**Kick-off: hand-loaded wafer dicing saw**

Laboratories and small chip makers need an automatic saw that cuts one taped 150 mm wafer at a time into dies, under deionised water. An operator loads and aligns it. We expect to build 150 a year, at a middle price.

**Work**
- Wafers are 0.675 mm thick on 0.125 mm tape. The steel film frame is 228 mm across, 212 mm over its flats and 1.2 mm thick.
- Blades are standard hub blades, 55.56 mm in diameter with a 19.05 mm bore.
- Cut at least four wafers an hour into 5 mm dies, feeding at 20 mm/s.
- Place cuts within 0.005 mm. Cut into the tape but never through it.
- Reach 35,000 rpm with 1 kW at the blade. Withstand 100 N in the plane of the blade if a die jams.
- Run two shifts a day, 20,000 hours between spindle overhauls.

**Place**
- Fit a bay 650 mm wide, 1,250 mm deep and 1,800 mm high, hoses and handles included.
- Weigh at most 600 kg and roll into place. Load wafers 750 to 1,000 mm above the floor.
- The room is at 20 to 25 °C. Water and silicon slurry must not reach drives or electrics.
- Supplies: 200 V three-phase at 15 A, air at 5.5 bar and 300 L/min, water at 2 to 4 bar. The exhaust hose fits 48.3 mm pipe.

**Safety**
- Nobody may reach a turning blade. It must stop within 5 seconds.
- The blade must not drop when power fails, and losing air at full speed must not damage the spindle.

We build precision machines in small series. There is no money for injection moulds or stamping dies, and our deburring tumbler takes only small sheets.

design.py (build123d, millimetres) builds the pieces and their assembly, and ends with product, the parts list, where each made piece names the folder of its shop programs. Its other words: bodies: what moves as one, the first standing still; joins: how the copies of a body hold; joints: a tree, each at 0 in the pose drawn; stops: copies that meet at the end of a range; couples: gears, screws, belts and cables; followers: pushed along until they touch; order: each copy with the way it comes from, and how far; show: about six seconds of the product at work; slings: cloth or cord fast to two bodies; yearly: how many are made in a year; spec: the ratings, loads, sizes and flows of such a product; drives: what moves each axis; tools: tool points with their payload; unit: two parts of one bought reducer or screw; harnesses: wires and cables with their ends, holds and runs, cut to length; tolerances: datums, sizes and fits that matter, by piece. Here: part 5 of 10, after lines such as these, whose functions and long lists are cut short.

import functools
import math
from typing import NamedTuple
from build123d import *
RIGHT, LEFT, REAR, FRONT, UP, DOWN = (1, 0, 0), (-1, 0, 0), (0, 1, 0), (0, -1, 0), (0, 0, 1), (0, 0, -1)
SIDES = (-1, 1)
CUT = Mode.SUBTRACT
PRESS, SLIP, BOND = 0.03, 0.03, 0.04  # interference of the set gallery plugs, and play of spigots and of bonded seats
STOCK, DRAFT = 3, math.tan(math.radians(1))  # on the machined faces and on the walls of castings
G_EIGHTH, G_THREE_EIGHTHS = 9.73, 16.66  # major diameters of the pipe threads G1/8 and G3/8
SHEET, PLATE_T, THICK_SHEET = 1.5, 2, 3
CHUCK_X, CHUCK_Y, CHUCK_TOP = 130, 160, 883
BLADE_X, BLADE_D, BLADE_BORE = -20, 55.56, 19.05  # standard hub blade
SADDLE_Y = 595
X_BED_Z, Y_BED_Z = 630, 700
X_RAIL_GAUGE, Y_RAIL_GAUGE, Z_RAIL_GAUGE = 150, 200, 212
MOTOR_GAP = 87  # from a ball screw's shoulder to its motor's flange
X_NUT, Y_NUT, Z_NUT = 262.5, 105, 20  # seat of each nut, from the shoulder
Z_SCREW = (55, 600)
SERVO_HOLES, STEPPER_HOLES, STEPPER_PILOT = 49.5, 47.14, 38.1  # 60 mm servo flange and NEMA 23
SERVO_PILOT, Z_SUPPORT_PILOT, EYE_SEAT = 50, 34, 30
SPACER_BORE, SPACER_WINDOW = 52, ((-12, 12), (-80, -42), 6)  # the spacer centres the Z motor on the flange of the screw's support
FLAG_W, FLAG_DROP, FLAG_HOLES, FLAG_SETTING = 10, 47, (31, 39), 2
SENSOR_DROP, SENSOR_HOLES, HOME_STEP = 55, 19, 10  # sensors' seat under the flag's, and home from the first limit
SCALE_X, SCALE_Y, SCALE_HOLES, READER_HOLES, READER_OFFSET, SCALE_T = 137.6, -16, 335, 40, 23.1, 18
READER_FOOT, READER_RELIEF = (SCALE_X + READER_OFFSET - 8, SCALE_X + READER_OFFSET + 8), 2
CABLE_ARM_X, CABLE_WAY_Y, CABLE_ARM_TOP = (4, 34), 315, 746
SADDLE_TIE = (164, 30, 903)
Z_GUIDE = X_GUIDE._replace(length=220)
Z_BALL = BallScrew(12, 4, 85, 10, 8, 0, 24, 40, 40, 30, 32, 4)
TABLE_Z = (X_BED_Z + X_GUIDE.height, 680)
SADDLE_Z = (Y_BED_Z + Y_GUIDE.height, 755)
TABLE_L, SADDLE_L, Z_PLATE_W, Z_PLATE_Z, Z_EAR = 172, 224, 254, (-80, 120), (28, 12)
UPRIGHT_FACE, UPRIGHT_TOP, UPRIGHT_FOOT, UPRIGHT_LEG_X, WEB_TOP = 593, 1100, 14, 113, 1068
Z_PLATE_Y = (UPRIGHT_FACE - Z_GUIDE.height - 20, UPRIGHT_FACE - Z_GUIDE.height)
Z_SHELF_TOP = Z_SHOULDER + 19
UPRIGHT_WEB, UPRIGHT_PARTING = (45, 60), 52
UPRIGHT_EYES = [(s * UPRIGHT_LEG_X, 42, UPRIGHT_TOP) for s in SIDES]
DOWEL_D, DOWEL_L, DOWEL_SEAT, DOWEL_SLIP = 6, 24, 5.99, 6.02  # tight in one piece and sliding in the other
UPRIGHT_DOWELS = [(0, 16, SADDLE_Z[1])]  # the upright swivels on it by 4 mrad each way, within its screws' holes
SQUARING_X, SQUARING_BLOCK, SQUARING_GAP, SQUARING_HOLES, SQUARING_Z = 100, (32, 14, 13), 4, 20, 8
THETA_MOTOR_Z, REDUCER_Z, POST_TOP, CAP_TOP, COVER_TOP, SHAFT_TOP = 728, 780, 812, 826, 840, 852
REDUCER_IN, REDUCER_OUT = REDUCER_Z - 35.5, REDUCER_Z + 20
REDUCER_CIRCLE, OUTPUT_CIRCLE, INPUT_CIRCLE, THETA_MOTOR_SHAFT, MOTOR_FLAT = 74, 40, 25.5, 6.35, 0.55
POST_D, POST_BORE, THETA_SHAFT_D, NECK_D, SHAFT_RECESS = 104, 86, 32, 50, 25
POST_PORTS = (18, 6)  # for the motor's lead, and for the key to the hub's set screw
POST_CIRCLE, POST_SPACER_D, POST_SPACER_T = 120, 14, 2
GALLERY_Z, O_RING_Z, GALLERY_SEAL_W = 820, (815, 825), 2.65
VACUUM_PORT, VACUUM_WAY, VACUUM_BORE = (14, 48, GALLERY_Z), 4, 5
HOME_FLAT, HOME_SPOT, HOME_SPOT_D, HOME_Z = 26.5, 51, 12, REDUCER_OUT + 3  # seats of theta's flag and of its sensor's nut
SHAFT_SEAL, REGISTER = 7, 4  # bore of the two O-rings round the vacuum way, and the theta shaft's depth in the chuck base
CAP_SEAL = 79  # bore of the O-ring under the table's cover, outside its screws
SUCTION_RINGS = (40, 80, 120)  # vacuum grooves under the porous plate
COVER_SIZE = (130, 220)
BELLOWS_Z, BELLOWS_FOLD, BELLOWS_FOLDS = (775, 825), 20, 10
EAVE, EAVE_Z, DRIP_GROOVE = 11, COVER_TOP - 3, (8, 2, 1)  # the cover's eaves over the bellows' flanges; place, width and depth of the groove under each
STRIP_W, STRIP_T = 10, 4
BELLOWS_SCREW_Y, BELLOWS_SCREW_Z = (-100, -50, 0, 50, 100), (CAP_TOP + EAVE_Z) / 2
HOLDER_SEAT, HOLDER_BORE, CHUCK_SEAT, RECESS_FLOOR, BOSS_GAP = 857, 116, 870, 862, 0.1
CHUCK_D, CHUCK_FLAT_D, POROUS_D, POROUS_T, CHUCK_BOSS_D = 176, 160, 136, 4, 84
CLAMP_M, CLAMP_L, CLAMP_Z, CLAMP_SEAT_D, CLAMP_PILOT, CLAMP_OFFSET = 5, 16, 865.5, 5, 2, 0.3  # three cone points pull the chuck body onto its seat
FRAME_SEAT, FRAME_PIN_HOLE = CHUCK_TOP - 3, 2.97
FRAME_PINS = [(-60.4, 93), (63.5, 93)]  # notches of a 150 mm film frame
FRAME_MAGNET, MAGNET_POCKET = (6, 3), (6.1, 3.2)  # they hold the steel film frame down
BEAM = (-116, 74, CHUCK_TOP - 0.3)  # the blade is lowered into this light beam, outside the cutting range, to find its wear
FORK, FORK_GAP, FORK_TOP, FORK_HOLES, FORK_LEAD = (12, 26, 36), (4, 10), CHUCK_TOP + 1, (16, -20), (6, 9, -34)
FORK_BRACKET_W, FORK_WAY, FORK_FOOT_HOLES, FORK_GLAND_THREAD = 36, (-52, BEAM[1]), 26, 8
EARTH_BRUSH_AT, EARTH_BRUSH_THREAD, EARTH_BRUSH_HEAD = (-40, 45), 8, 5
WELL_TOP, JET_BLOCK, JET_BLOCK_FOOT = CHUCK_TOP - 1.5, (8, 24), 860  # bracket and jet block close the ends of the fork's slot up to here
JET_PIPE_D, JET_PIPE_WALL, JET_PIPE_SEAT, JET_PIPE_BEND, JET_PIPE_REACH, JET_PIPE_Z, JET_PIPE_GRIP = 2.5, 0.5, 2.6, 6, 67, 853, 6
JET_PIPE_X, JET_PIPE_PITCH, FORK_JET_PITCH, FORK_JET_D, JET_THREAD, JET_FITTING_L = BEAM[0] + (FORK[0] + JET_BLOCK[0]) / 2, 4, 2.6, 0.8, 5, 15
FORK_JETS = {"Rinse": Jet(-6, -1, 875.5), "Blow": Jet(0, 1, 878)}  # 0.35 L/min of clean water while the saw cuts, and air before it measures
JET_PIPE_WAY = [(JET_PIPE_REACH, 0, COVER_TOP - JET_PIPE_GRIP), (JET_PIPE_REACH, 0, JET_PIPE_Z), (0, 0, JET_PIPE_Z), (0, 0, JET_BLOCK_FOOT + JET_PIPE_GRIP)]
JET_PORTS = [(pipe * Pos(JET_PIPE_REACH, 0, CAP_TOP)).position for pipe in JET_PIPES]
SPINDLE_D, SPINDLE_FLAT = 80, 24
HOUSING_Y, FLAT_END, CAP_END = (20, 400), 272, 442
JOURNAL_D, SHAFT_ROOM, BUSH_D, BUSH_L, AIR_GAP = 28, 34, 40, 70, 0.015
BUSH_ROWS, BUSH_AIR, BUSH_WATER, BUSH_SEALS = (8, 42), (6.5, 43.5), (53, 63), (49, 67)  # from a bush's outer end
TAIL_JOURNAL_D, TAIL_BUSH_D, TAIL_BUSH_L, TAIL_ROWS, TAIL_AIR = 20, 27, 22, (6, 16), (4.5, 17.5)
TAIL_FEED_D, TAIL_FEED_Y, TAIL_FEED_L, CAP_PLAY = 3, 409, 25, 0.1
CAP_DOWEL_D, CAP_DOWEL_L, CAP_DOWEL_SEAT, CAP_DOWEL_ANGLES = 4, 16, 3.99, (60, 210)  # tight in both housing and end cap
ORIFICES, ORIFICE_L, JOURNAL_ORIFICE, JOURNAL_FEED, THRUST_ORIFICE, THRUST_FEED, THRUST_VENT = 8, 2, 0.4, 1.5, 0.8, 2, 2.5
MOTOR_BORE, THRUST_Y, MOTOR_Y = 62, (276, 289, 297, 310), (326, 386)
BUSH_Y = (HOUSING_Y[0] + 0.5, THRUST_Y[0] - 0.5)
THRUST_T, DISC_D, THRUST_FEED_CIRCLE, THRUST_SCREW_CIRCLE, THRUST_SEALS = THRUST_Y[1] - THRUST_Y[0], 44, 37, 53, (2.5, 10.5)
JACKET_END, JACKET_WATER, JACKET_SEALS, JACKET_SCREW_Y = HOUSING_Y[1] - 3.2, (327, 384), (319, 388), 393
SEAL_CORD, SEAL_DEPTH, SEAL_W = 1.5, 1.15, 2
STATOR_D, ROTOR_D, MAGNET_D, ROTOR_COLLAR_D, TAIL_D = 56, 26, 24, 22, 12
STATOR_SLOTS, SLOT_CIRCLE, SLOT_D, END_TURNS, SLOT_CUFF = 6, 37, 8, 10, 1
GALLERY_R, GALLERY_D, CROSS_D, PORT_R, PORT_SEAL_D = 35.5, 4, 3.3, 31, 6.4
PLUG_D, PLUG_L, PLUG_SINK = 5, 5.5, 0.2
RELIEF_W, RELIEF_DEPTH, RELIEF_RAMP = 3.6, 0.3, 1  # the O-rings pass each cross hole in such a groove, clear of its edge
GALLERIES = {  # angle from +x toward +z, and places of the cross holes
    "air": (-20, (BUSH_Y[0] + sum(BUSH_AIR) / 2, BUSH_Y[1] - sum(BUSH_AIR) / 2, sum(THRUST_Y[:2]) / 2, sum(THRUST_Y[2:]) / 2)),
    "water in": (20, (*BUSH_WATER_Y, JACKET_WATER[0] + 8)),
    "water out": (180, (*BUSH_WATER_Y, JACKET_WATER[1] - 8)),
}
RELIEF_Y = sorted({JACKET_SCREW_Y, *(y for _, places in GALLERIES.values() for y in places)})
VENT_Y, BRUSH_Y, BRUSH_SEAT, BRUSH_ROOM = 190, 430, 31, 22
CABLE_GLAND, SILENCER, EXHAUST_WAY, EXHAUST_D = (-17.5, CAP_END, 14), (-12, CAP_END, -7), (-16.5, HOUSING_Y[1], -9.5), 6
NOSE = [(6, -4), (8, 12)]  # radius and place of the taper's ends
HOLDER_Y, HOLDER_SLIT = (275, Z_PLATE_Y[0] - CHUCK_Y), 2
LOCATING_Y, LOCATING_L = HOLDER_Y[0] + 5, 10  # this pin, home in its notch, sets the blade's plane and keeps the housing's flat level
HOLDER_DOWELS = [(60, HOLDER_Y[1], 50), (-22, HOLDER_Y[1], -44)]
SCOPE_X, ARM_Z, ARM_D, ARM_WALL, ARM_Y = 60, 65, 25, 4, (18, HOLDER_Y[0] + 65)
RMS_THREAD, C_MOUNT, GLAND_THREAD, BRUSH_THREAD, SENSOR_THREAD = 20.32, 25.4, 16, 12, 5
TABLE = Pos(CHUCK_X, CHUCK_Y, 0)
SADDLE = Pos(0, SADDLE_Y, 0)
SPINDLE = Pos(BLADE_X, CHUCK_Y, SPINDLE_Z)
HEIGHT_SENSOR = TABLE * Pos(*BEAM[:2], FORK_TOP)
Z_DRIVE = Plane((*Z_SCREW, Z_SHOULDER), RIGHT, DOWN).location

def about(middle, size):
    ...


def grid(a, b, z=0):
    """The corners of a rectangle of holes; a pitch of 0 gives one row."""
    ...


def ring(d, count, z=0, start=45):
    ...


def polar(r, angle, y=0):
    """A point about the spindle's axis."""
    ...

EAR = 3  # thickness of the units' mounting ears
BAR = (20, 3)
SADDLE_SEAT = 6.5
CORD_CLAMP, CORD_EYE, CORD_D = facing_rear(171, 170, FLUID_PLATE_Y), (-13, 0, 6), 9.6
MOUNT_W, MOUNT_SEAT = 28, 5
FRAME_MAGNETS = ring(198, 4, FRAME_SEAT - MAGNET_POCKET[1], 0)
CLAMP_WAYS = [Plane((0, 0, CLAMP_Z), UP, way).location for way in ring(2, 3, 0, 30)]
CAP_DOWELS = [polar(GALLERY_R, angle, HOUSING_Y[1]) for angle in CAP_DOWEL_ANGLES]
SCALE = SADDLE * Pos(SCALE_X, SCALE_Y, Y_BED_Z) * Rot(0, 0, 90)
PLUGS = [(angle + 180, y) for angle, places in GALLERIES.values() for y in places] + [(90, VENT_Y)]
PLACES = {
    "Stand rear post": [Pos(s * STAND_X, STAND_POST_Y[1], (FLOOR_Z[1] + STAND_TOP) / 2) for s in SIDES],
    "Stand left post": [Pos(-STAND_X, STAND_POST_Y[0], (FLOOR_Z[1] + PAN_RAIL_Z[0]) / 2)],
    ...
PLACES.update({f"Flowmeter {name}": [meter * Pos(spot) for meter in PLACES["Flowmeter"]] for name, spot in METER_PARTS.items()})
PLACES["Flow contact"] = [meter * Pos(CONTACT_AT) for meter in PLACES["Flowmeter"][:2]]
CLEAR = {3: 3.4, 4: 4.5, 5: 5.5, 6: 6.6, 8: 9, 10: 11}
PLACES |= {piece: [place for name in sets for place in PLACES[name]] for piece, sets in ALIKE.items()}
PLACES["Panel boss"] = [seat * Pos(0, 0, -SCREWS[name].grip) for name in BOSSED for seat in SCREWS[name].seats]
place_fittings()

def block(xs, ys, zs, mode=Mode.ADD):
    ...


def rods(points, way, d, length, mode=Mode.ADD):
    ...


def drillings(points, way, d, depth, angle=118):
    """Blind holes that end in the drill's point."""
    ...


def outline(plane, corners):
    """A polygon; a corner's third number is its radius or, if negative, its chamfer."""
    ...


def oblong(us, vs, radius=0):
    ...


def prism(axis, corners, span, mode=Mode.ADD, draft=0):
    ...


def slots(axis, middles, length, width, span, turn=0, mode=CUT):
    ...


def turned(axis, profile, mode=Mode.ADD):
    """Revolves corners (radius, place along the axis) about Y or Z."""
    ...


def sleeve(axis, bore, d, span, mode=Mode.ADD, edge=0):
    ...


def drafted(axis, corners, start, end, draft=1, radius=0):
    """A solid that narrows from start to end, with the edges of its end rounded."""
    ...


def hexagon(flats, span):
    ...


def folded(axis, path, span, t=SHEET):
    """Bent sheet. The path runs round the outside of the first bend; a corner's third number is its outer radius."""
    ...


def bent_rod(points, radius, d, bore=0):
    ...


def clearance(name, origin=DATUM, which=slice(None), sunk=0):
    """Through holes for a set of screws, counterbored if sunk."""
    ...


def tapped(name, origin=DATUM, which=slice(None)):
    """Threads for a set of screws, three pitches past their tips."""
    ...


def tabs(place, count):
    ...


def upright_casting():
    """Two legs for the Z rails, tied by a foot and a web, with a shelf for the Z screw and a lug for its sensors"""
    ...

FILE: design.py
def upright_seats():
    """The milled seats: name, the side that each is cut from, the room that its cut clears, and the radius of its corners."""
    face, edge, high = UPRIGHT_FACE - SADDLE_Y, (Z_RAIL_GAUGE + Z_GUIDE.rail_w) / 2, (SADDLE_Z[1] - 15, UPRIGHT_TOP + 15)
    foot, cast_face = SADDLE_Z[1] + UPRIGHT_FOOT, face - STOCK - 1
    return [
        ("left rail seat", "-Y", (-136, -90), (face - 30, face), high, 0),
        ("right rail seat", "-Y", (88, edge), (cast_face, face), high, 0),
        ("seat of the sensors", "-Y", (130.5, 165), (cast_face, Z_PLATE_Y[0] + SENSOR_DROP - SADDLE_Y), (905, 1013), 0),
        ("seat of the Z screw", "-Y", (5, 95), (-30, 40), (Z_SHELF_TOP, Z_SHELF_TOP + 24), 10.5),
        ("seat of the front screws", "-Y", about(0, 170), (cast_face, 40), (foot, foot + 24), 10.5),
        ("seat of the rear screws", "+Y", about(0, 170), (88, 130), (foot, foot + 24), 10.5),
    ]


def make_upright():
    with BuildPart() as part:
        add(upright_casting())
        block(about(0, 400), about(0, 400), (SADDLE_Z[0], SADDLE_Z[1]), CUT)
        for _, _, xs, ys, zs, radius in upright_seats():
            prism("Y", oblong(xs, zs, radius), ys, CUT)
        rods([(Z_SCREW[0], Z_SCREW[1] - SADDLE_Y, Z_SHELF_TOP)], DOWN, Z_SUPPORT_PILOT, 25, CUT)
        rods(UPRIGHT_EYES, DOWN, 10, 22, CUT)  # for M10 eye bolts
        rods(UPRIGHT_DOWELS, UP, DOWEL_SLIP, UPRIGHT_FOOT, CUT)
        clearance("Upright screw", SADDLE)
        for name in ("Z rail screw", "Z support screw", "Z motor screw", "Saddle arm screw"):
            tapped(name, SADDLE)
        for name, first in (("Buffer screw", 4), ("Sensor screw", 12)):
            tapped(name, SADDLE, slice(first, None))
    return part.part


def make_squaring_block():
    """Its screw bears on one leg of the upright, against the other block's: they turn the spindle square to the X travel, 0.02 mrad for each degree"""
    length, width, height = SQUARING_BLOCK
    with BuildPart() as part:
        block(about(0, length), about(0, width), (0, height))
        clearance("Squaring block screw", PLACES["Squaring block"][0], slice(2))
        tapped("Squaring screw", PLACES["Squaring block"][0], slice(1))
    return part.part


def make_z_motor_spacer():
    with BuildPart() as part:
        prism("Z", oblong(about(0, 60), about(0, 60), 6), (-MOTOR_GAP, -19))
        turned("Z", [(0, -MOTOR_GAP), (STEPPER_PILOT / 2, -MOTOR_GAP), (STEPPER_PILOT / 2, -36), (SPACER_BORE / 2, -36), (SPACER_BORE / 2, -19), (0, -19)], CUT)
        prism("X", oblong(*SPACER_WINDOW), (-30, 0), CUT)  # window to the coupling's screws
        clearance("Z motor screw", Z_DRIVE)
    return part.part


def make_z_nut_bracket():
    reach = Z_SCREW[1] - Z_PLATE_Y[1]
    with BuildPart() as part:
        prism("Z", [(-22, reach), (-22, -18, 6), (22, -18, 6), (22, reach)], (Z_NUT, Z_NUT + 25))
        rods([(0, 0, Z_NUT)], UP, Z_BALL.nut_d + SLIP, 25, CUT)
        tapped("Z nut screw", Z_DRIVE)
        tapped("Z bracket screw", Z_DRIVE)
    return part.part


def z_plate_casting():
    front, back = Z_PLATE_Y[0] - CHUCK_Y - STOCK, Z_PLATE_Y[1] - CHUCK_Y + STOCK
    (left, right), (low, top) = about(-BLADE_X, Z_PLATE_W), Z_PLATE_Z
    ear = [(left + Z_EAR[0] + 12, top, 8), (left + Z_EAR[0], top + Z_EAR[1], 8), (left, top + Z_EAR[1], 8)]  # meets the upper buffer
    with BuildPart() as part:
        add(drafted("Y", [(left, low, 8), (right, low, 8), (right, top, 8), *ear], front, back))
        add(drafted("Y", oblong((-50, 90), (60, 104), 12), back, back - 11, 2, 5), mode=CUT)
        turned("Y", [(0, front), (SPINDLE_D / 2 + 2, front), (SPINDLE_D / 2 + 3, back), (0, back)], CUT)
    return part.part


def make_z_plate():
    with BuildPart() as part:
        add(z_plate_casting())
        block(about(0, 400), [y - CHUCK_Y for y in Z_PLATE_Y], about(0, 400), Mode.INTERSECT)
        for name in ("Z carriage screw", "Z bracket screw", "Holder screw"):
            clearance(name, SPINDLE, sunk=10)
        rods(HOLDER_DOWELS, REAR, DOWEL_SLIP, Z_PLATE_Y[1] - Z_PLATE_Y[0], CUT)
        tapped("Flag screw", SPINDLE, slice(4, 6))
    return part.part


def spindle_holder_casting():
    """Before its bore is cored"""
    top = ARM_Z + 23
    corners = [(-52, -52, 10), (52, -52, 10), (52, 20, 12), (82, 45, 12), (82, top, 10), (38, top, 10), (28, 52, 12), (-51, 52, 20), (-51, 21, 3), (-68, 21, 4), (-68, -21, 4), (-52, -21, 6)]
    return drafted("Y", corners, HOLDER_Y[1] + STOCK, HOLDER_Y[0] - STOCK)


def locating_notch():
    return about(0, DOWEL_SLIP), (HOLDER_Y[0], LOCATING_Y + DOWEL_D / 2), about(-SPINDLE_D / 2, LOCATING_L + 5), 2


def make_spindle_holder():
    """A slit clamp for the spindle, with a boss for the microscope's arm"""
    with BuildPart() as part:
        add(spindle_holder_casting())
        block(about(0, 200), HOLDER_Y, about(0, 200), Mode.INTERSECT)
        sleeve("Y", 0, SPINDLE_D, HOLDER_Y, CUT)
        rods([(SCOPE_X, HOLDER_Y[0], ARM_Z)], REAR, ARM_D, ARM_Y[1] - HOLDER_Y[0] + 3, CUT)
        block((-75, -30), HOLDER_Y, about(0, HOLDER_SLIT), CUT)
        xs, ys, zs, radius = locating_notch()
        prism("Y", oblong(xs, zs, radius), ys, CUT)
        clearance("Holder clamp screw", SPINDLE, sunk=40)
        tapped("Holder clamp screw", SPINDLE)
        tapped("Holder screw", SPINDLE)
        drillings(HOLDER_DOWELS, FRONT, DOWEL_SEAT, DOWEL_L / 2 + 1.5, 140)
        clearance("Arm screw", SPINDLE, slice(1, 3), sunk=5)
    return part.part


# ---- Sensors, scale and cable holds of the axes
def make_slot_sensor():
    with BuildPart() as part:
        slots("Z", [(0, 0)], 25.4, 6.9, (0, 3), 90, Mode.ADD)
        block(about(0, 6.9), about(0, 13), (3, 15))
        block(about(0, 6.9), about(0, 5), (6, 15), CUT)
        rods(grid(0, SENSOR_HOLES), UP, CLEAR[3], 3, CUT)
    return part.part


def make_sensor_flag():
    with BuildPart() as part:
        folded("X", [(-FLAG_HOLES[1] - 6, SHEET), (SHEET / 2, SHEET), (SHEET / 2, -FLAG_DROP)], about(0, FLAG_W))
        slots("Z", [(0, -y) for y in FLAG_HOLES], CLEAR[3] + FLAG_SETTING, CLEAR[3], (0, SHEET))  # set along the travel
    return part.part


def make_scale():
    with BuildPart() as part:
        prism("X", [(-14.1, 0), (14.1, 0), (14.1, SCALE_T, -2), (-14.1, SCALE_T, -2)], about(0, 358))
        block(about(0, 248), (-14.1, -7), about(SCALE_T / 2, 3), CUT)  # between the sealing lips
        clearance("Scale screw", SCALE)
    return part.part


def make_scale_reader():
    with BuildPart() as part:
        block(about(0, 56), about(-READER_OFFSET, 16), (0, SCALE_T))
        block(about(0, 22.4), (-15.6, -8), about(SCALE_T / 2, 2.4))
        clearance("Reader screw", SCALE)
    return part.part

def make_reader_bracket():
    half = [(113, 14, 3), (146, 27, 6), (READER_FOOT[1], 27, 3)]
    with BuildPart() as part:
        prism("Z", [(x, SCALE_Y + s * y, r) for s in SIDES for x, y, r in half[::-s]], (Y_BED_Z + SCALE_T, SADDLE_Z[0]))
        block((100, READER_FOOT[0]), about(SCALE_Y, 60), (Y_BED_Z, Y_BED_Z + SCALE_T + READER_RELIEF), CUT)
        tapped("Reader bracket screw", SADDLE)
        tapped("Reader screw", SADDLE)
    return part.part


def make_cable_arm():
    """Carries the upper end of the loop of cables and vacuum hose that follows the table"""
    way = CABLE_WAY_Y - CHUCK_Y
    with BuildPart() as part:
        folded("X", [(72, TABLE_Z[1]), (100, TABLE_Z[1]), (100, CABLE_ARM_TOP - PLATE_T), (way + 16, CABLE_ARM_TOP - PLATE_T)], CABLE_ARM_X, PLATE_T)
        slots("Z", [(sum(CABLE_ARM_X) / 2, way + s * 8) for s in SIDES], 10, 3, (CABLE_ARM_TOP - PLATE_T, CABLE_ARM_TOP))
        clearance("Cable arm screw", TABLE)
    return part.part


def make_saddle_arm():
    """Carries the upper end of the loop of cables that follows the saddle"""
    (x, y, z), back = SADDLE_TIE, UPRIGHT_PARTING + PLATE_T
    with BuildPart() as part:
        folded("Z", [(136, back), (x, back), (x, y - 14)], (z - 17, 984), PLATE_T)
        slots("X", [(y, z + s * 8) for s in SIDES], 10, 3, (x - PLATE_T, x))
        clearance("Saddle arm screw", SADDLE)
    return part.part


def make_flat_bar(length):
    """Welded to the frame, for tying cables and hoses to"""
    with BuildPart() as part:
        block(about(0, BAR[0]), (0, BAR[1]), (0, length))
    return part.part


def make_grommet(size, t):
    bore, hole, flange, lip = size
    with BuildPart() as part:
        turned("Z", oblong((bore / 2, flange / 2), (-t - lip, lip), 1.5))
        sleeve("Z", hole, flange + 1, (-t, 0), CUT)
    return part.part


def make_tie_saddle():
    with BuildPart() as part:
        block(about(0, 22), about(0, 16), (0, 9))
        rods([(-11, 0, SADDLE_SEAT + 8.5)], RIGHT, 17, 22, CUT)
        block(about(0, 9), about(0, 16), (2.5, 5), CUT)
        clearance("Tie saddle screw", PLACES["Tie saddle"][0], slice(1), sunk=8)
    return part.part


def make_tie_mount():
    with BuildPart() as part:
        prism("Z", oblong(about(0, MOUNT_W), about(0, MOUNT_W - 8), 3), (0, 1.8))
        block(about(0, 12), about(0, 8), (0, MOUNT_SEAT))
        block(about(0, 6), about(0, 8), (1.8, MOUNT_SEAT - 1.2), CUT)
    return part.part


def make_cord_clamp():
    (x, _, z), width = CORD_EYE, 12
    with BuildPart() as part:
        block((x, 6), about(0, width), (0, EAR))
        rods([(x, -width / 2, z)], REAR, 2 * z, width)
        rods([(x, -width / 2, z)], REAR, CORD_D, width, CUT)
        clearance("Cord clamp screw", CORD_CLAMP)
    return part.part


# ---- Theta unit and chuck
# Vacuum: elbow on the cap, gallery, the bores of theta shaft, chuck base and chuck body, with an O-ring at each joint; porous plate.
def make_theta_post():
    """The motor's pilot has play: the reducer's bearings centre the motor by its shaft before its screws are tightened"""
    foot, r, pilot = TABLE_Z[1], POST_D / 2, STEPPER_PILOT / 2 + 0.2
    with BuildPart() as part:
        turned("Z", [(41, foot + POST_SPACER_T, -1), (68, foot + POST_SPACER_T, -1), (68, foot + 12, -1), (r, foot + 12), (r, POST_TOP, -0.5), (POST_BORE / 2, POST_TOP, -0.5), (POST_BORE / 2, REDUCER_Z), (32, REDUCER_Z, -0.5),
                     (32, REDUCER_Z - 32), (pilot, REDUCER_Z - 32, -1), (pilot, THETA_MOTOR_Z, -0.3), (41, THETA_MOTOR_Z)])
        for d, z in zip(POST_PORTS, (foot + 24, REDUCER_IN - 4)):
            rods([(0, 0, z)], REAR, d, r, CUT)
        rods([(0, 0, HOME_Z)], REAR, SENSOR_THREAD, r, CUT)
        rods([(0, HOME_SPOT, HOME_Z)], REAR, HOME_SPOT_D, 2, CUT)
        clearance("Theta post screw", TABLE)
        for name in ("Theta motor screw", "Reducer screw", "Theta cap screw"):
            tapped(name, TABLE)
        tapped("Tie saddle screw", TABLE, slice(16, None))
    return part.part


def make_theta_spacer():
    """The post stands on four, each lapped to suit until theta's axis is square to the X and Y travel within 0.003 over 150"""
    with BuildPart() as part:
        sleeve("Z", CLEAR[6], POST_SPACER_D, (0, POST_SPACER_T))
    return part.part


def make_theta_motor_shaft():
    r = THETA_MOTOR_SHAFT / 2
    with BuildPart() as part:
        sleeve("Z", 0, THETA_MOTOR_SHAFT - 0.01, (-30, 21))
        block((-r, r), (r - MOTOR_FLAT, r), (6, 21), CUT)  # the hub's set screw bears on this flat
    return part.part


def make_input_hub():
    low, bore, spigot = REDUCER_IN - 8, THETA_MOTOR_SHAFT / 2, (19 - SLIP) / 2
    with BuildPart() as part:
        turned("Z", [(bore, low), (16, low, -0.5), (16, REDUCER_IN, -0.5), (spigot, REDUCER_IN), (spigot, REDUCER_IN + 6, -0.5), (bore, REDUCER_IN + 6)])
        rods([(0, 0, REDUCER_IN - 4)], REAR, 4, 16, CUT)
        clearance("Input hub screw", TABLE)
    return part.part


def make_set_screw(length):
    with BuildPart() as part:
        turned("Z", [(0, -length), (2, -length, -0.6), (2, 0), (0, 0)])
        with BuildSketch():
            RegularPolygon(1, 6, major_radius=False)
        extrude(amount=-1.6, mode=CUT)
    return part.part


def make_reducer_housing():
    with BuildPart() as part:
        turned("Z", [(12.45, -28.5), (31.2, -28.5), (31.99, -27.7), (31.99, 0), (42, 0), (42, 7), (32, 7), (32, 18.2), (31.2, 19), (27.45, 19), (27.45, 2), (12.45, 2)])
        rods(ring(REDUCER_CIRCLE, 12, 0, 0), UP, 3.5, 7, CUT)
        rods(ring(55.04, 6, -28.5, 30), UP, 4.48, 2, CUT)  # sunk screws of the cover
    return part.part


def make_reducer_output():
    with BuildPart() as part:
        turned("Z", [(12.45, 2.3), (26.5, 2.3), (27, 2.8), (27, 19.5), (26.5, 20), (14.5, 20), (14.5, 19), (12.45, 19)])
        rods(ring(OUTPUT_CIRCLE, 12, 20, 0), DOWN, 3, 4.5, CUT)
    return part.part


def make_reducer_input():
    with BuildPart() as part:
        turned("Z", [(9.5, -35.5), (16, -35.5), (16, -28.9), (12, -28.9), (12, 20.5), (11.5, 21), (10, 21), (9.5, 20.5)])
        rods(ring(INPUT_CIRCLE, 6, -35.5, 30), UP, 3, 4.5, CUT)
    return part.part


def make_theta_shaft():
    r, spigot, flange = (THETA_SHAFT_D - SLIP) / 2, (29 - SLIP) / 2, REDUCER_OUT + 6
    with BuildPart() as part:
        turned("Z", [(0, REDUCER_OUT + 2), (SHAFT_RECESS / 2, REDUCER_OUT + 2), (SHAFT_RECESS / 2, REDUCER_OUT - 0.8), (spigot, REDUCER_OUT - 0.8), (spigot, REDUCER_OUT), (27, REDUCER_OUT, -0.3), (27, flange, -0.3),
                     (r, flange), (r, SHAFT_TOP - 1.5), (r - 0.6, SHAFT_TOP), (0, SHAFT_TOP)])
        sleeve("Z", SHAFT_SEAL, SHAFT_SEAL + 2 * SEAL_W, (SHAFT_TOP - SEAL_DEPTH, SHAFT_TOP), CUT)
        rods([(0, 0, SHAFT_TOP)], DOWN, VACUUM_BORE, SHAFT_TOP - GALLERY_Z + 3, CUT)
        rods([(0, 0, GALLERY_Z)], REAR, VACUUM_BORE / 2, r, CUT)
        block(about(0, 20), (HOME_FLAT, 30), (REDUCER_OUT, flange), CUT)
        clearance("Theta shaft screw", TABLE)
        tapped("Theta flag screw", TABLE)
        tapped("Chuck base screw", TABLE)
    return part.part


def make_theta_cap():
    bore, spigot, top = THETA_SHAFT_D / 2 + 0.1, POST_BORE / 2 - 0.05, SHAFT_TOP - REGISTER - 1
    with BuildPart() as part:
        turned("Z", [(bore, POST_TOP, -0.5), (36, POST_TOP), (36, POST_TOP - 3), (spigot, POST_TOP - 3, -0.5), (spigot, POST_TOP), (POST_D / 2, POST_TOP, -0.5), (POST_D / 2, CAP_TOP, -0.5),
                     (NECK_D / 2, CAP_TOP), (NECK_D / 2, top, -1), (bore, top, -0.5)])
        sleeve("Z", 0, THETA_SHAFT_D + 4, about(GALLERY_Z, 4.5), CUT)  # vacuum gallery between two O-rings
        for z in O_RING_Z:
            sleeve("Z", 0, THETA_SHAFT_D + 3.4, about(z, GALLERY_SEAL_W), CUT)
        block(about(0, POST_D), (VACUUM_PORT[1], POST_D), (POST_TOP, CAP_TOP), CUT)
        rods([VACUUM_PORT], FRONT, 5, 7, CUT)
        rods([VACUUM_PORT], FRONT, VACUUM_WAY, 41, CUT)
        clearance("Theta cap screw", TABLE, sunk=5)
        tapped("Table cover screw", TABLE)
        sleeve("Z", CAP_SEAL, CAP_SEAL + 2 * SEAL_W, (CAP_TOP - SEAL_DEPTH, CAP_TOP), CUT)
    return part.part


def make_o_ring(bore, cord):
    with BuildPart() as part:
        Torus((bore + cord) / 2, cord / 2)
    return part.part


def elbow_body(d, tube, thread_l, flats, body, height, reach):
    with BuildPart() as part:
        turned("Z", [(0, -thread_l), (d / 2, -thread_l, -0.5), (d / 2, 4), (flats / 2, 4), (flats / 2, height), (0, height)])
        hexagon(flats, (0, 4))
        rods([(-body / 2, 0, height)], RIGHT, body, reach + body / 2 - 2.4)
        rods([(0, 0, height)], RIGHT, tube + 4, reach)  # release collar
    return part.part


def make_push_in_elbow(d, tube, thread_l, flats, body, height, reach):
    blank = elbow_body(d, tube, thread_l, flats, body, height, reach)
    with BuildPart() as part:
        add(blank)
        rods([(reach, 0, height)], LEFT, tube + 0.2, tube + 11, CUT)
        rods([(0, 0, -thread_l)], UP, d / 2, thread_l + height + 2, CUT)
        rods([(0, 0, height)], RIGHT, d / 2 - 0.1, reach, CUT)
    return part.part


def make_table_cover():
    """Its eaves shed the chuck's water onto the bellows' folds, beyond their clamped flanges"""
    half, ys, (groove_at, groove_w, groove_depth) = COVER_SIZE[0] / 2, about(0, COVER_SIZE[1]), DRIP_GROOVE
    with BuildPart() as part:
        block((-half, half), ys, (CAP_TOP, EAVE_Z))
        block((-half - EAVE, half + EAVE), ys, (EAVE_Z, COVER_TOP))
        for side in SIDES:
            block(about(side * (half + groove_at), groove_w), ys, (EAVE_Z, EAVE_Z + groove_depth), CUT)
        sleeve("Z", 0, NECK_D + 0.2, (CAP_TOP, COVER_TOP), CUT)
        rods([(*FORK_WAY, CAP_TOP)], UP, FORK_GLAND_THREAD, COVER_TOP - CAP_TOP, CUT)
        rods([(*EARTH_BRUSH_AT, CAP_TOP)], UP, EARTH_BRUSH_THREAD, COVER_TOP - CAP_TOP, CUT)
        for d, depth in ((JET_PIPE_SEAT, COVER_TOP - CAP_TOP), (JET_THREAD, 6.5)):
            rods(JET_PORTS, UP, d, depth, CUT)
        clearance("Table cover screw", TABLE, sunk=5)
        tapped("Height bracket screw", TABLE)
        tapped("Table skirt screw", TABLE)
        tapped("Bellows screw", TABLE, slice(5, 15))
    return part.part


def make_table_skirt():
    with BuildPart() as part:
        block(about(0, COVER_SIZE[0]), (-COVER_SIZE[1] / 2 - SHEET, -COVER_SIZE[1] / 2), (BELLOWS_Z[0], COVER_TOP))
        clearance("Table skirt screw", TABLE, slice(2))
    return part.part


def make_height_bracket():
    """Holds the height sensor over the bellows, clear of the turning film frame"""
    back, toe = BEAM[0] - FORK[0] / 2 - THICK_SHEET, FORK_WAY[0] + 7
    with BuildPart() as part:
        folded("Y", [(toe, COVER_TOP), (back, COVER_TOP), (back, WELL_TOP)], about(BEAM[1], FORK_BRACKET_W), THICK_SHEET)
        slots("Z", [(toe, BEAM[1])], 24, 10, (COVER_TOP, COVER_TOP + THICK_SHEET))
        clearance("Height bracket screw", TABLE)
        clearance("Height sensor screw", TABLE)
    return part.part


def make_height_sensor():
    thick, width, height = FORK
    with BuildPart() as part:
        prism("X", [(-width / 2, -height), (width / 2, -height), (width / 2, 0, -5), (-width / 2, 0, -5)], about(0, thick))
        block(about(0, thick), about(0, FORK_GAP[0]), (-FORK_GAP[1], 0), CUT)
        clearance("Height sensor screw", HEIGHT_SENSOR)
    return part.part


def make_jet_block():
    """Makes a well of the fork's slot. Clean water overflows it and keeps the slurry out; air then blows it empty and dries both windows"""
    (face, back), (near, far) = about(JET_PIPE_X, JET_BLOCK[0]), about(BEAM[1], JET_BLOCK[1])
    with BuildPart() as part:
        prism("Z", [(face, near), (back, near, -4), (back, far, -4), (face, far)], (JET_BLOCK_FOOT, WELL_TOP))
        for jet in FORK_JETS.values():
            drillings([(JET_PIPE_X, BEAM[1] + jet.side * JET_PIPE_PITCH / 2, JET_BLOCK_FOOT)], UP, JET_PIPE_SEAT, jet.z + 1 - JET_BLOCK_FOOT)
            rods([(face, BEAM[1] + jet.side * FORK_JET_PITCH / 2, jet.z)], RIGHT, FORK_JET_D, JET_PIPE_X - face, CUT)
        tapped("Height sensor screw", TABLE)
    return part.part


def make_jet_pipe():
    with BuildPart() as part:
        bent_rod(JET_PIPE_WAY, JET_PIPE_BEND, JET_PIPE_D, JET_PIPE_D - 2 * JET_PIPE_WALL)  # under the frame holder
    return part.part


def make_jet_fitting():
    with BuildPart() as part:
        turned("Z", [(1.25, -4), (JET_THREAD / 2, -4, -0.5), (JET_THREAD / 2, 0), (3.9, 0), (3.9, JET_FITTING_L), (1.25, JET_FITTING_L)])
        hexagon(8, (0, 5))
        turned("Z", [(0, -4), (1.25, -4), (1.25, 2), (2.1, 2), (2.1, JET_FITTING_L), (0, JET_FITTING_L)], CUT)
    return part.part


def make_height_gland():
    with BuildPart() as part:
        turned("Z", [(0, -6), (FORK_GLAND_THREAD / 2, -6, -0.6), (FORK_GLAND_THREAD / 2, 0), (5, 0), (5, 14, 2), (0, 14)])
        for span in ((0, 3), (5, 11)):
            hexagon(11, span)
        sleeve("Z", 0, 3.2, (-6, 14), CUT)
    return part.part


def make_earth_brush():
    """Leads the touch current from the chuck past the greased bearings. The chuck base holds its sprung tip in by half of a 3 mm stroke"""
    tip, r = CAP_TOP - SHAFT_TOP + REGISTER, EARTH_BRUSH_THREAD / 2
    with BuildPart() as part:
        turned("Z", [(0, tip), (2, tip, -0.3), (2, tip + 3), (r, tip + 3, -0.6), (r, 0), (0, 0)])
        hexagon(10, (0, EARTH_BRUSH_HEAD))
        tabs(Pos(0, 0, EARTH_BRUSH_HEAD), 1)
    return part.part


def make_bellows(length):
    """A concertina that is open below, between two flanges."""
    height, step = BELLOWS_Z[1] - BELLOWS_Z[0], (length - 4) / (2 * BELLOWS_FOLDS)
    sections = []
    for k in range(2 * BELLOWS_FOLDS + 1):
        y, z = (size - (BELLOWS_FOLD - 2.5) * (k % 2) for size in (COVER_SIZE[1] / 2, height))
        sections.append(outline(Plane.YZ.offset(2 + k * step), [(-y, 0), (2.5 - y, 0), (2.5 - y, z - 2.5), (y - 2.5, z - 2.5), (y - 2.5, 0), (y, 0), (y, z), (-y, z)]))
    with BuildPart() as part:
        loft(sections, ruled=True)
        for xs in ((0, 2), (length - 2, length)):
            block(xs, about(0, COVER_SIZE[1]), (0, BELLOWS_SCREW_Z + STRIP_W / 2 - BELLOWS_Z[0]))
            block(xs, about(0, COVER_SIZE[1] - 2 * BELLOWS_FOLD), (0, height - BELLOWS_FOLD), CUT)
            rods([(xs[0], y, BELLOWS_SCREW_Z - BELLOWS_Z[0]) for y in BELLOWS_SCREW_Y], RIGHT, CLEAR[4], 2, CUT)
    return part.part


def make_bellows_strip():
    """Presses a bellows' flange down over its whole width"""
    with BuildPart() as part:
        prism("Z", oblong(about(0, COVER_SIZE[1]), about(0, STRIP_W), 2), (0, STRIP_T))
        clearance("Bellows screw", PLACES["Bellows strip"][0], slice(len(BELLOWS_SCREW_Y)))
    return part.part


def make_chuck_base():
    """The chuck's seat is ground last, in place, by a wheel on the Z slide while theta turns: it then runs true within 0.002 whatever lies under it"""
    under, register, recess, rim = SHAFT_TOP - REGISTER, THETA_SHAFT_D / 2, CHUCK_BOSS_D / 2, COVER_TOP + 2
    with BuildPart() as part:
        turned("Z", [(VACUUM_BORE / 2, SHAFT_TOP), (register, SHAFT_TOP), (register, under, -0.5), (67, under), (67, rim), (70, rim, -0.5), (70, HOLDER_SEAT, -0.5), (HOLDER_BORE / 2, HOLDER_SEAT), (HOLDER_BORE / 2, CHUCK_SEAT, -0.5),
                     (recess, CHUCK_SEAT, -0.5), (recess, RECESS_FLOOR), (VACUUM_BORE / 2, RECESS_FLOOR)])
        sleeve("Z", SHAFT_SEAL, SHAFT_SEAL + 2 * SEAL_W, (RECESS_FLOOR + BOSS_GAP - SEAL_DEPTH, RECESS_FLOOR), CUT)
        with Locations(*[way * Pos(0, 0, (recess + HOLDER_BORE / 2) / 2) for way in CLAMP_WAYS]):
            Cylinder(CLAMP_M / 2, CLAMP_L + 2, mode=CUT)
        clearance("Chuck base screw", TABLE, sunk=5)
        tapped("Frame holder screw", TABLE)
    return part.part


def make_chuck_set_screw():
    r, tip = CLAMP_M / 2, CLAMP_M / 8
    with BuildPart() as part:
        turned("Z", [(0, -CLAMP_L), (tip, -CLAMP_L), (r, r - tip - CLAMP_L), (r, 0, -0.4), (0, 0)])
        with BuildSketch():
            RegularPolygon(1.25, 6, major_radius=False)
        extrude(amount=-3, mode=CUT)
    return part.part


def make_frame_holder():
    with BuildPart() as part:
        with BuildSketch(Plane.XY.offset(HOLDER_SEAT)) as sketch:
            Circle(104)
            for x, y in FRAME_PINS:
                with Locations((0.9 * x, 0.9 * y)):
                    SlotOverall(32, 10, rotation=math.degrees(math.atan2(y, x)))
            fillet([vertex for vertex in sketch.vertices() if vertex.Y > 0 and abs(math.hypot(vertex.X, vertex.Y) - 104) < 0.01], 6.5)
        extrude(amount=FRAME_SEAT - HOLDER_SEAT)
        sleeve("Z", 0, HOLDER_BORE + 0.1, (HOLDER_SEAT, FRAME_SEAT), CUT)
        sleeve("Z", 0, CHUCK_D + 12, (HOLDER_SEAT + 5, FRAME_SEAT), CUT)
        rods(ring(170, 4, HOLDER_SEAT, 0), UP, 12, 5, CUT)  # water runs off here
        rods([(x, y, FRAME_SEAT) for x, y in FRAME_PINS], DOWN, FRAME_PIN_HOLE, FRAME_SEAT - HOLDER_SEAT, CUT)
        rods(FRAME_MAGNETS, UP, *MAGNET_POCKET, CUT)
        with Locations(*[way * Pos(0, 0, 99) for way in CLAMP_WAYS]):  # for the key to the chuck's set screws
            Cylinder(CLEAR[CLAMP_M] / 2, 14, mode=CUT)
        clearance("Frame holder screw", TABLE)
    return part.part


def make_chuck_body():
    """Its rim and the bonded porous plate are ground flat together. Each set screw bears on the lower flank of its seat"""
    bed, boss, sole = CHUCK_TOP - POROUS_T, (CHUCK_BOSS_D - BOND) / 2, RECESS_FLOOR + BOSS_GAP
    with BuildPart() as part:
        turned("Z", [(VACUUM_BORE / 2, sole), (boss, sole, -0.5), (boss, CHUCK_SEAT), (CHUCK_D / 2, CHUCK_SEAT, -0.5), (CHUCK_D / 2, CHUCK_TOP - 1.5), (CHUCK_FLAT_D / 2, CHUCK_TOP), (POROUS_D / 2, CHUCK_TOP), (POROUS_D / 2, bed), (VACUUM_BORE / 2, bed)])
        with Locations(*[Pos(0, 0, CLAMP_OFFSET) * way * Pos(0, 0, boss) for way in CLAMP_WAYS]):
            CounterSinkHole(CLAMP_PILOT / 2, CLAMP_SEAT_D / 2, 4, 90)
        for d in SUCTION_RINGS:  # ring and cross grooves under the porous plate
            sleeve("Z", d - 5, d + 5, (bed - 2, bed), CUT)
        for turn in (0, 90):
            slots("Z", [(0, 0)], SUCTION_RINGS[-1] + 3, 3, (bed - 2, bed), turn)
    return part.part


def make_porous_plate():
    with BuildPart() as part:
        sleeve("Z", 0, POROUS_D - 0.1, (0, POROUS_T))
    return part.part


# ---- Spindle, guard and microscope
def relief(y):
    """Outline of the ramped groove in the housing's bore at a cross hole"""
    r, (near, far) = (BUSH_D if y < THRUST_Y[0] else MOTOR_BORE) / 2, about(y, RELIEF_W)
    return [(r, near - RELIEF_RAMP), (r + RELIEF_DEPTH, near), (r + RELIEF_DEPTH, far), (r, far + RELIEF_RAMP)]


def make_spindle_housing():
    """Its flat passes over the wafer. Each cross hole is drilled from the far side, and plugged there"""
    r, bush, motor, seats_y = SPINDLE_D / 2, BUSH_D / 2, MOTOR_BORE / 2, (BUSH_Y[0] + BUSH_L, BUSH_Y[1] - BUSH_L)
    with BuildPart() as part:
        turned("Y", [(bush + 0.5, HOUSING_Y[0]), (bush, HOUSING_Y[0] + 1.5), (bush, seats_y[0]), (SHAFT_ROOM / 2, seats_y[0]), (SHAFT_ROOM / 2, seats_y[1]), (bush, seats_y[1]), (bush, THRUST_Y[0] - 1.5),
                     (bush + 0.5, THRUST_Y[0]), (motor, THRUST_Y[0]), (motor, HOUSING_Y[1] - 1.5), (motor + 0.5, HOUSING_Y[1]), (r - 0.01, HOUSING_Y[1], -0.5), (r - 0.01, HOUSING_Y[0], -0.5)])
        for y in RELIEF_Y:
            turned("Y", relief(y), CUT)
        block(about(0, SPINDLE_D), (HOUSING_Y[0], FLAT_END), (-r, -SPINDLE_FLAT), CUT)
        for angle, places in GALLERIES.values():
            drillings([polar(GALLERY_R, angle, HOUSING_Y[1])], FRONT, GALLERY_D, HOUSING_Y[1] - places[0] + 4)
            rods([polar(-r, angle, y) for y in places], polar(1, angle), CROSS_D, r + GALLERY_R, CUT)
        drillings([(0, THRUST_Y[0], THRUST_SCREW_CIRCLE / 2)], FRONT, GALLERY_D, THRUST_Y[0] - VENT_Y + 4)  # spent air from between the bushes
        rods([(0, VENT_Y, r)], DOWN, CROSS_D, r, CUT)
        for angle, y in PLUGS:
            drillings([polar(r, angle, y)], polar(-1, angle), PLUG_D, PLUG_SINK + PLUG_L)
        rods([(0, JACKET_SCREW_Y, r)], DOWN, 4, r, CUT)
        drillings([(0, LOCATING_Y, -r)], UP, DOWEL_SEAT, LOCATING_L / 2 + 1, 140)
        drillings(CAP_DOWELS, FRONT, CAP_DOWEL_SEAT, CAP_DOWEL_L / 2 + 1.5, 140)
        for name in ("Guard screw", "Thrust screw", "End cap screw"):
            tapped(name, SPINDLE)
    return part.part


def make_gallery_plug():
    """A sleeve, spread in its hole by the ball that is pressed in flush"""
    r = (PLUG_D + PRESS) / 2
    with BuildPart() as part:
        turned("Z", [(0, -PLUG_L), (r, -PLUG_L, -0.3), (r, 0), (r - 0.7, 0), (r - 0.9, -0.5), (r - 1.8, 0), (0, 0)])
    return part.part


def orifice_rows(bore, r, rows):
    for way in ring(2, ORIFICES, 0, 22.5):
        rods([(0, 0, z) for z in rows], way, JOURNAL_ORIFICE, r, CUT)
        drillings([Vector(way) * r + Vector(0, 0, z) for z in rows], -Vector(way), JOURNAL_FEED, r - bore - ORIFICE_L)


def make_air_bush():
    """A journal with two rows of orifices, and a water groove behind it. A press fit would close the air gap: both are set on one mandrel, and the adhesive
    is wicked into the outer land when they are home, so that none is wiped into the grooves"""
    bore, r, land = JOURNAL_D / 2, (BUSH_D - BOND) / 2, sum(BUSH_ROWS)
    with BuildPart() as part:
        turned("Z", [(bore, 0, -0.3), (r, 0, -0.3), (r, BUSH_L, -0.5), (bore + 0.5, BUSH_L), (bore + 0.5, land + 1), (bore, land)])
        for d, span in ((BUSH_D - 3, BUSH_AIR), (BUSH_D - 4, BUSH_WATER), *((BUSH_D - 2 * SEAL_DEPTH, about(z, SEAL_W)) for z in BUSH_SEALS)):
            sleeve("Z", d, BUSH_D + 1, span, CUT)
        orifice_rows(bore, r, BUSH_ROWS)
    return part.part


def make_tail_bush():
    """The journal behind the motor, bonded into the end cap"""
    bore, r = TAIL_JOURNAL_D / 2, (TAIL_BUSH_D - BOND) / 2
    with BuildPart() as part:
        sleeve("Z", 2 * bore, 2 * r, (0, TAIL_BUSH_L), edge=0.3)
        sleeve("Z", TAIL_BUSH_D - 1.6, TAIL_BUSH_D + 1, TAIL_AIR, CUT)
        orifice_rows(bore, r, TAIL_ROWS)
    return part.part


def make_thrust_spacer():
    """Two air gaps thicker than the shaft's disc"""
    with BuildPart() as part:
        sleeve("Z", DISC_D + 2, MOTOR_BORE - 0.1, (0, THRUST_Y[2] - THRUST_Y[1]), edge=0.3)
        rods(ring(THRUST_SCREW_CIRCLE, 8), UP, CLEAR[3], THRUST_T, CUT)
        for way in ring(2, 4, 0, 0):  # vents from the disc's rim
            rods([(0, 0, (THRUST_Y[2] - THRUST_Y[1]) / 2)], way, THRUST_VENT, MOTOR_BORE, CUT)
    return part.part


def make_thrust_ring():
    """Four of its holes take screws; the other four, and the grooves in its back, let spent air pass"""
    middle = THRUST_T / 2
    with BuildPart() as part:
        sleeve("Z", JOURNAL_D + 2, MOTOR_BORE - 2 * SLIP, (0, THRUST_T), edge=0.3)
        for span in (about(middle, 3), *(about(z, SEAL_W) for z in THRUST_SEALS)):
            sleeve("Z", MOTOR_BORE - 2 * SEAL_DEPTH, MOTOR_BORE, span, CUT)
        for way in ring(2, ORIFICES, 0, 22.5):
            drillings([Vector(way) * MOTOR_BORE / 2 + Vector(0, 0, middle)], -Vector(way), THRUST_FEED, (MOTOR_BORE - THRUST_FEED_CIRCLE) / 2 + 1)
        rods(ring(THRUST_FEED_CIRCLE, ORIFICES, THRUST_T, 22.5), DOWN, THRUST_ORIFICE, middle, CUT)
        rods(ring(THRUST_SCREW_CIRCLE, 8), UP, CLEAR[3], THRUST_T, CUT)
        for turn in (0, 90):
            slots("Z", [(0, 0)], THRUST_SCREW_CIRCLE + 3, 3, (0, 1.5), turn)
    return part.part


def make_spindle_shaft():
    """The magnets' seat, which carries their flux, is ground in one with the tail journal"""
    journal, seat, tail = JOURNAL_D / 2 - AIR_GAP, TAIL_JOURNAL_D / 2 - AIR_GAP, (HOUSING_Y[1] + TAIL_BUSH_L + 1, BRUSH_Y + 4)
    disc, collar = (THRUST_Y[1] + AIR_GAP, THRUST_Y[2] - AIR_GAP), MOTOR_Y[0] - END_TURNS - 3
    with BuildPart() as part:
        turned("Y", [(0, NOSE[0][1]), *NOSE, (NOSE[1][0], 14), (journal, 14, -1), (journal, disc[0]), (DISC_D / 2, disc[0], -0.3), (DISC_D / 2, disc[1], -0.3), (ROTOR_D / 2, disc[1]), (ROTOR_D / 2, collar, -0.5),
                     (ROTOR_COLLAR_D / 2, collar), (ROTOR_COLLAR_D / 2, MOTOR_Y[0]), (seat, MOTOR_Y[0]), (seat, tail[0], -0.5), (TAIL_D / 2, tail[0]), (TAIL_D / 2, tail[1], -0.5), (0, tail[1])])
        sleeve("Y", JOURNAL_D - 1, JOURNAL_D, (disc[0] - 3, disc[0]), CUT)  # run-out of the grinding wheel
        tapped("Mount screw", SPINDLE)
    return part.part


def make_rotor_magnet():
    with BuildPart() as part:
        sleeve("Y", TAIL_JOURNAL_D + SLIP, MAGNET_D, (0, (MOTOR_Y[1] - MOTOR_Y[0]) / 2))  # a ring with two poles
    return part.part


def make_rotor_sleeve():
    with BuildPart() as part:
        sleeve("Y", MAGNET_D + 0.06, ROTOR_D, MOTOR_Y)  # bonded over the magnet, whose own hoop stress is 18 MPa at full speed
    return part.part

def make_motor_jacket():
    """Carries the stator, and leads the water round it"""
    r, start = MOTOR_BORE / 2 - SLIP, THRUST_Y[3]
    with BuildPart() as part:
        turned("Y", [(29.5, start), (r, start, -0.5), (r, JACKET_END, -0.5), (26, JACKET_END, -0.5), (26, MOTOR_Y[1]), (STATOR_D / 2, MOTOR_Y[1]), (STATOR_D / 2, start + 4, -0.5), (29.5, start + 4)])
        for d, span in ((MOTOR_BORE - 3, JACKET_WATER), *((MOTOR_BORE - 2 * SEAL_DEPTH, about(y, SEAL_W)) for y in JACKET_SEALS)):
            sleeve("Y", d, MOTOR_BORE, span, CUT)
    return part.part


def make_spindle_stator():
    with BuildPart() as part:
        sleeve("Y", ROTOR_D + 1, STATOR_D - BOND, MOTOR_Y)
        rods([(x, MOTOR_Y[0], z) for x, z, _ in ring(SLOT_CIRCLE, STATOR_SLOTS, 0, 0)], REAR, SLOT_D, MOTOR_Y[1] - MOTOR_Y[0], CUT)
        with Locations(*[Rot(0, 360 * k / STATOR_SLOTS, 0) * Pos(ROTOR_D / 2 + 1, sum(MOTOR_Y) / 2, 0) for k in range(STATOR_SLOTS)]):  # slot mouths
            Box(4, MOTOR_Y[1] - MOTOR_Y[0], 2, mode=CUT)
    return part.part


def make_spindle_winding():
    """The slot liners' cuffs keep the end turns off the core"""
    front, rear = MOTOR_Y[0] - SLOT_CUFF, MOTOR_Y[1] + SLOT_CUFF
    with BuildPart() as part:
        rods([(x, front, z) for x, z, _ in ring(SLOT_CIRCLE, STATOR_SLOTS, 0, 0)], REAR, SLOT_D - 0.1, rear - front)
        for span in ((MOTOR_Y[0] - END_TURNS, front), (rear, MOTOR_Y[1] + END_TURNS)):
            sleeve("Y", SLOT_CIRCLE - SLOT_D - 1, SLOT_CIRCLE + SLOT_D + 2, span)
    return part.part


def make_spindle_end_cap():
    """Before the shaft goes in, a lapped mandrel through all three bushes centres the cap within its spigot's play.
    It is screwed tight and both dowel holes are reamed through cap and housing together, so that it comes back to that place"""
    face, r, spigot, seat = HOUSING_Y[1], SPINDLE_D / 2 - 0.25, (MOTOR_BORE - CAP_PLAY) / 2, TAIL_BUSH_D / 2
    with BuildPart() as part:
        turned("Y", [(0, CAP_END), (r, CAP_END, -1), (r, face), (spigot, face), (spigot, face - 3, -0.5), (26, face - 3), (26, face), (seat, face), (seat, face + TAIL_BUSH_L),
                     (BRUSH_ROOM / 2, face + TAIL_BUSH_L), (BRUSH_ROOM / 2, BRUSH_Y + 7), (0, BRUSH_Y + 7)])
        for angle, _ in GALLERIES.values():
            rods([polar(GALLERY_R, angle, face)], REAR, PORT_SEAL_D, 0.75, CUT)
            drillings([polar(GALLERY_R, angle, face)], REAR, GALLERY_D, 22, 140)
            rods([polar(PORT_R, angle, CAP_END)], FRONT, 8.8, 24, CUT)
            rods([polar(PORT_R, angle, CAP_END)], FRONT, G_EIGHTH, 8, CUT)
        air = GALLERIES["air"][0]
        rods([polar(seat - 2, air, TAIL_FEED_Y - 2)], polar(1, air, 1), TAIL_FEED_D, TAIL_FEED_L, CUT)  # from the bush's seat to the air port
        for at, d, core, depth in ((CABLE_GLAND, GLAND_THREAD, 14.5, CAP_END - face + 3), (SILENCER, G_EIGHTH, 8.8, 17)):
            rods([at], FRONT, d, 9, CUT)
            rods([at], FRONT, core, depth, CUT)
        drillings([EXHAUST_WAY], REAR, EXHAUST_D, 31, 140)
        for way in (UP, DOWN):
            for d, start in ((11, 0), (BRUSH_THREAD, BRUSH_SEAT - 12), (14, BRUSH_SEAT)):
                rods([(0, BRUSH_Y, way[2] * start)], way, d, r, CUT)
        rods(CAP_DOWELS, REAR, CAP_DOWEL_SEAT, CAP_END - face, CUT)
        drillings([(x, CAP_END, z) for x, _, z in CAP_DOWELS], FRONT, CLEAR[4], CAP_END - face - CAP_DOWEL_L / 2 - 2, 140)
        clearance("End cap screw", SPINDLE)
    return part.part


def make_brush_holder():
    with BuildPart() as part:
        turned("Z", [(0, 8), (5.4, 8), (5.4, BRUSH_SEAT - 10), (6, BRUSH_SEAT - 10), (6, BRUSH_SEAT), (6.75, BRUSH_SEAT), (6.75, 33), (4, 33), (4, 24), (0, 24)])
        block(about(0, 4.1), about(0, 4.1), (8, 24), CUT)
    return part.part


def make_brush_cap():
    with BuildPart() as part:
        sleeve("Z", 0, 8, (24.6, 33))
        block(about(0, 2.8), about(0, 0.8), (33, 39))
    return part.part


def make_brush_spring():
    with BuildPart() as part:
        sleeve("Z", 3, 3.8, (17, 24))
        block(about(0, 5.5), about(0, 5.5), (24, 24.6))
    return part.part


def make_carbon_brush():
    """The shaft floats on air: the current through these brushes tells when the blade touches the chuck's rim"""
    with BuildPart() as part:
        block(about(0, 4), about(0, 4), (5, 17))
        sleeve("Y", 0, TAIL_D, about(0, 4), CUT)
    return part.part


def make_push_in_fitting():
    with BuildPart() as part:
        turned("Z", [(0, -6), (G_EIGHTH / 2, -6, -0.5), (G_EIGHTH / 2, 0), (5.9, 0), (5.9, 16.5), (4, 16.5), (4, 17.6), (5, 17.6), (5, 19), (0, 19)])
        hexagon(13, (0, 5))
        turned("Z", [(0, -6), (2.25, -6), (2.25, 2), (3.1, 2), (3.1, 19), (0, 19)], CUT)
    return part.part


def make_cable_gland():
    with BuildPart() as part:
        turned("Z", [(0, -6), (8, -6, -0.9), (8, 5), (7.5, 5), (7.5, 17), (8.5, 17), (8.5, 21, 3), (0, 21)])
        for span in ((0, 5), (8, 17)):
            hexagon(18, span)
        sleeve("Z", 0, 9, (-6, 21), CUT)
    return part.part


def make_silencer():
    with BuildPart() as part:
        turned("Z", [(0, -6), (G_EIGHTH / 2, -6, -0.5), (G_EIGHTH / 2, 0), (5.5, 0), (5.5, 4), (4.5, 15, 1), (0, 15)])
        hexagon(13, (0, 4))
        sleeve("Z", 0, 6, (-6, 13), CUT)
    return part.part
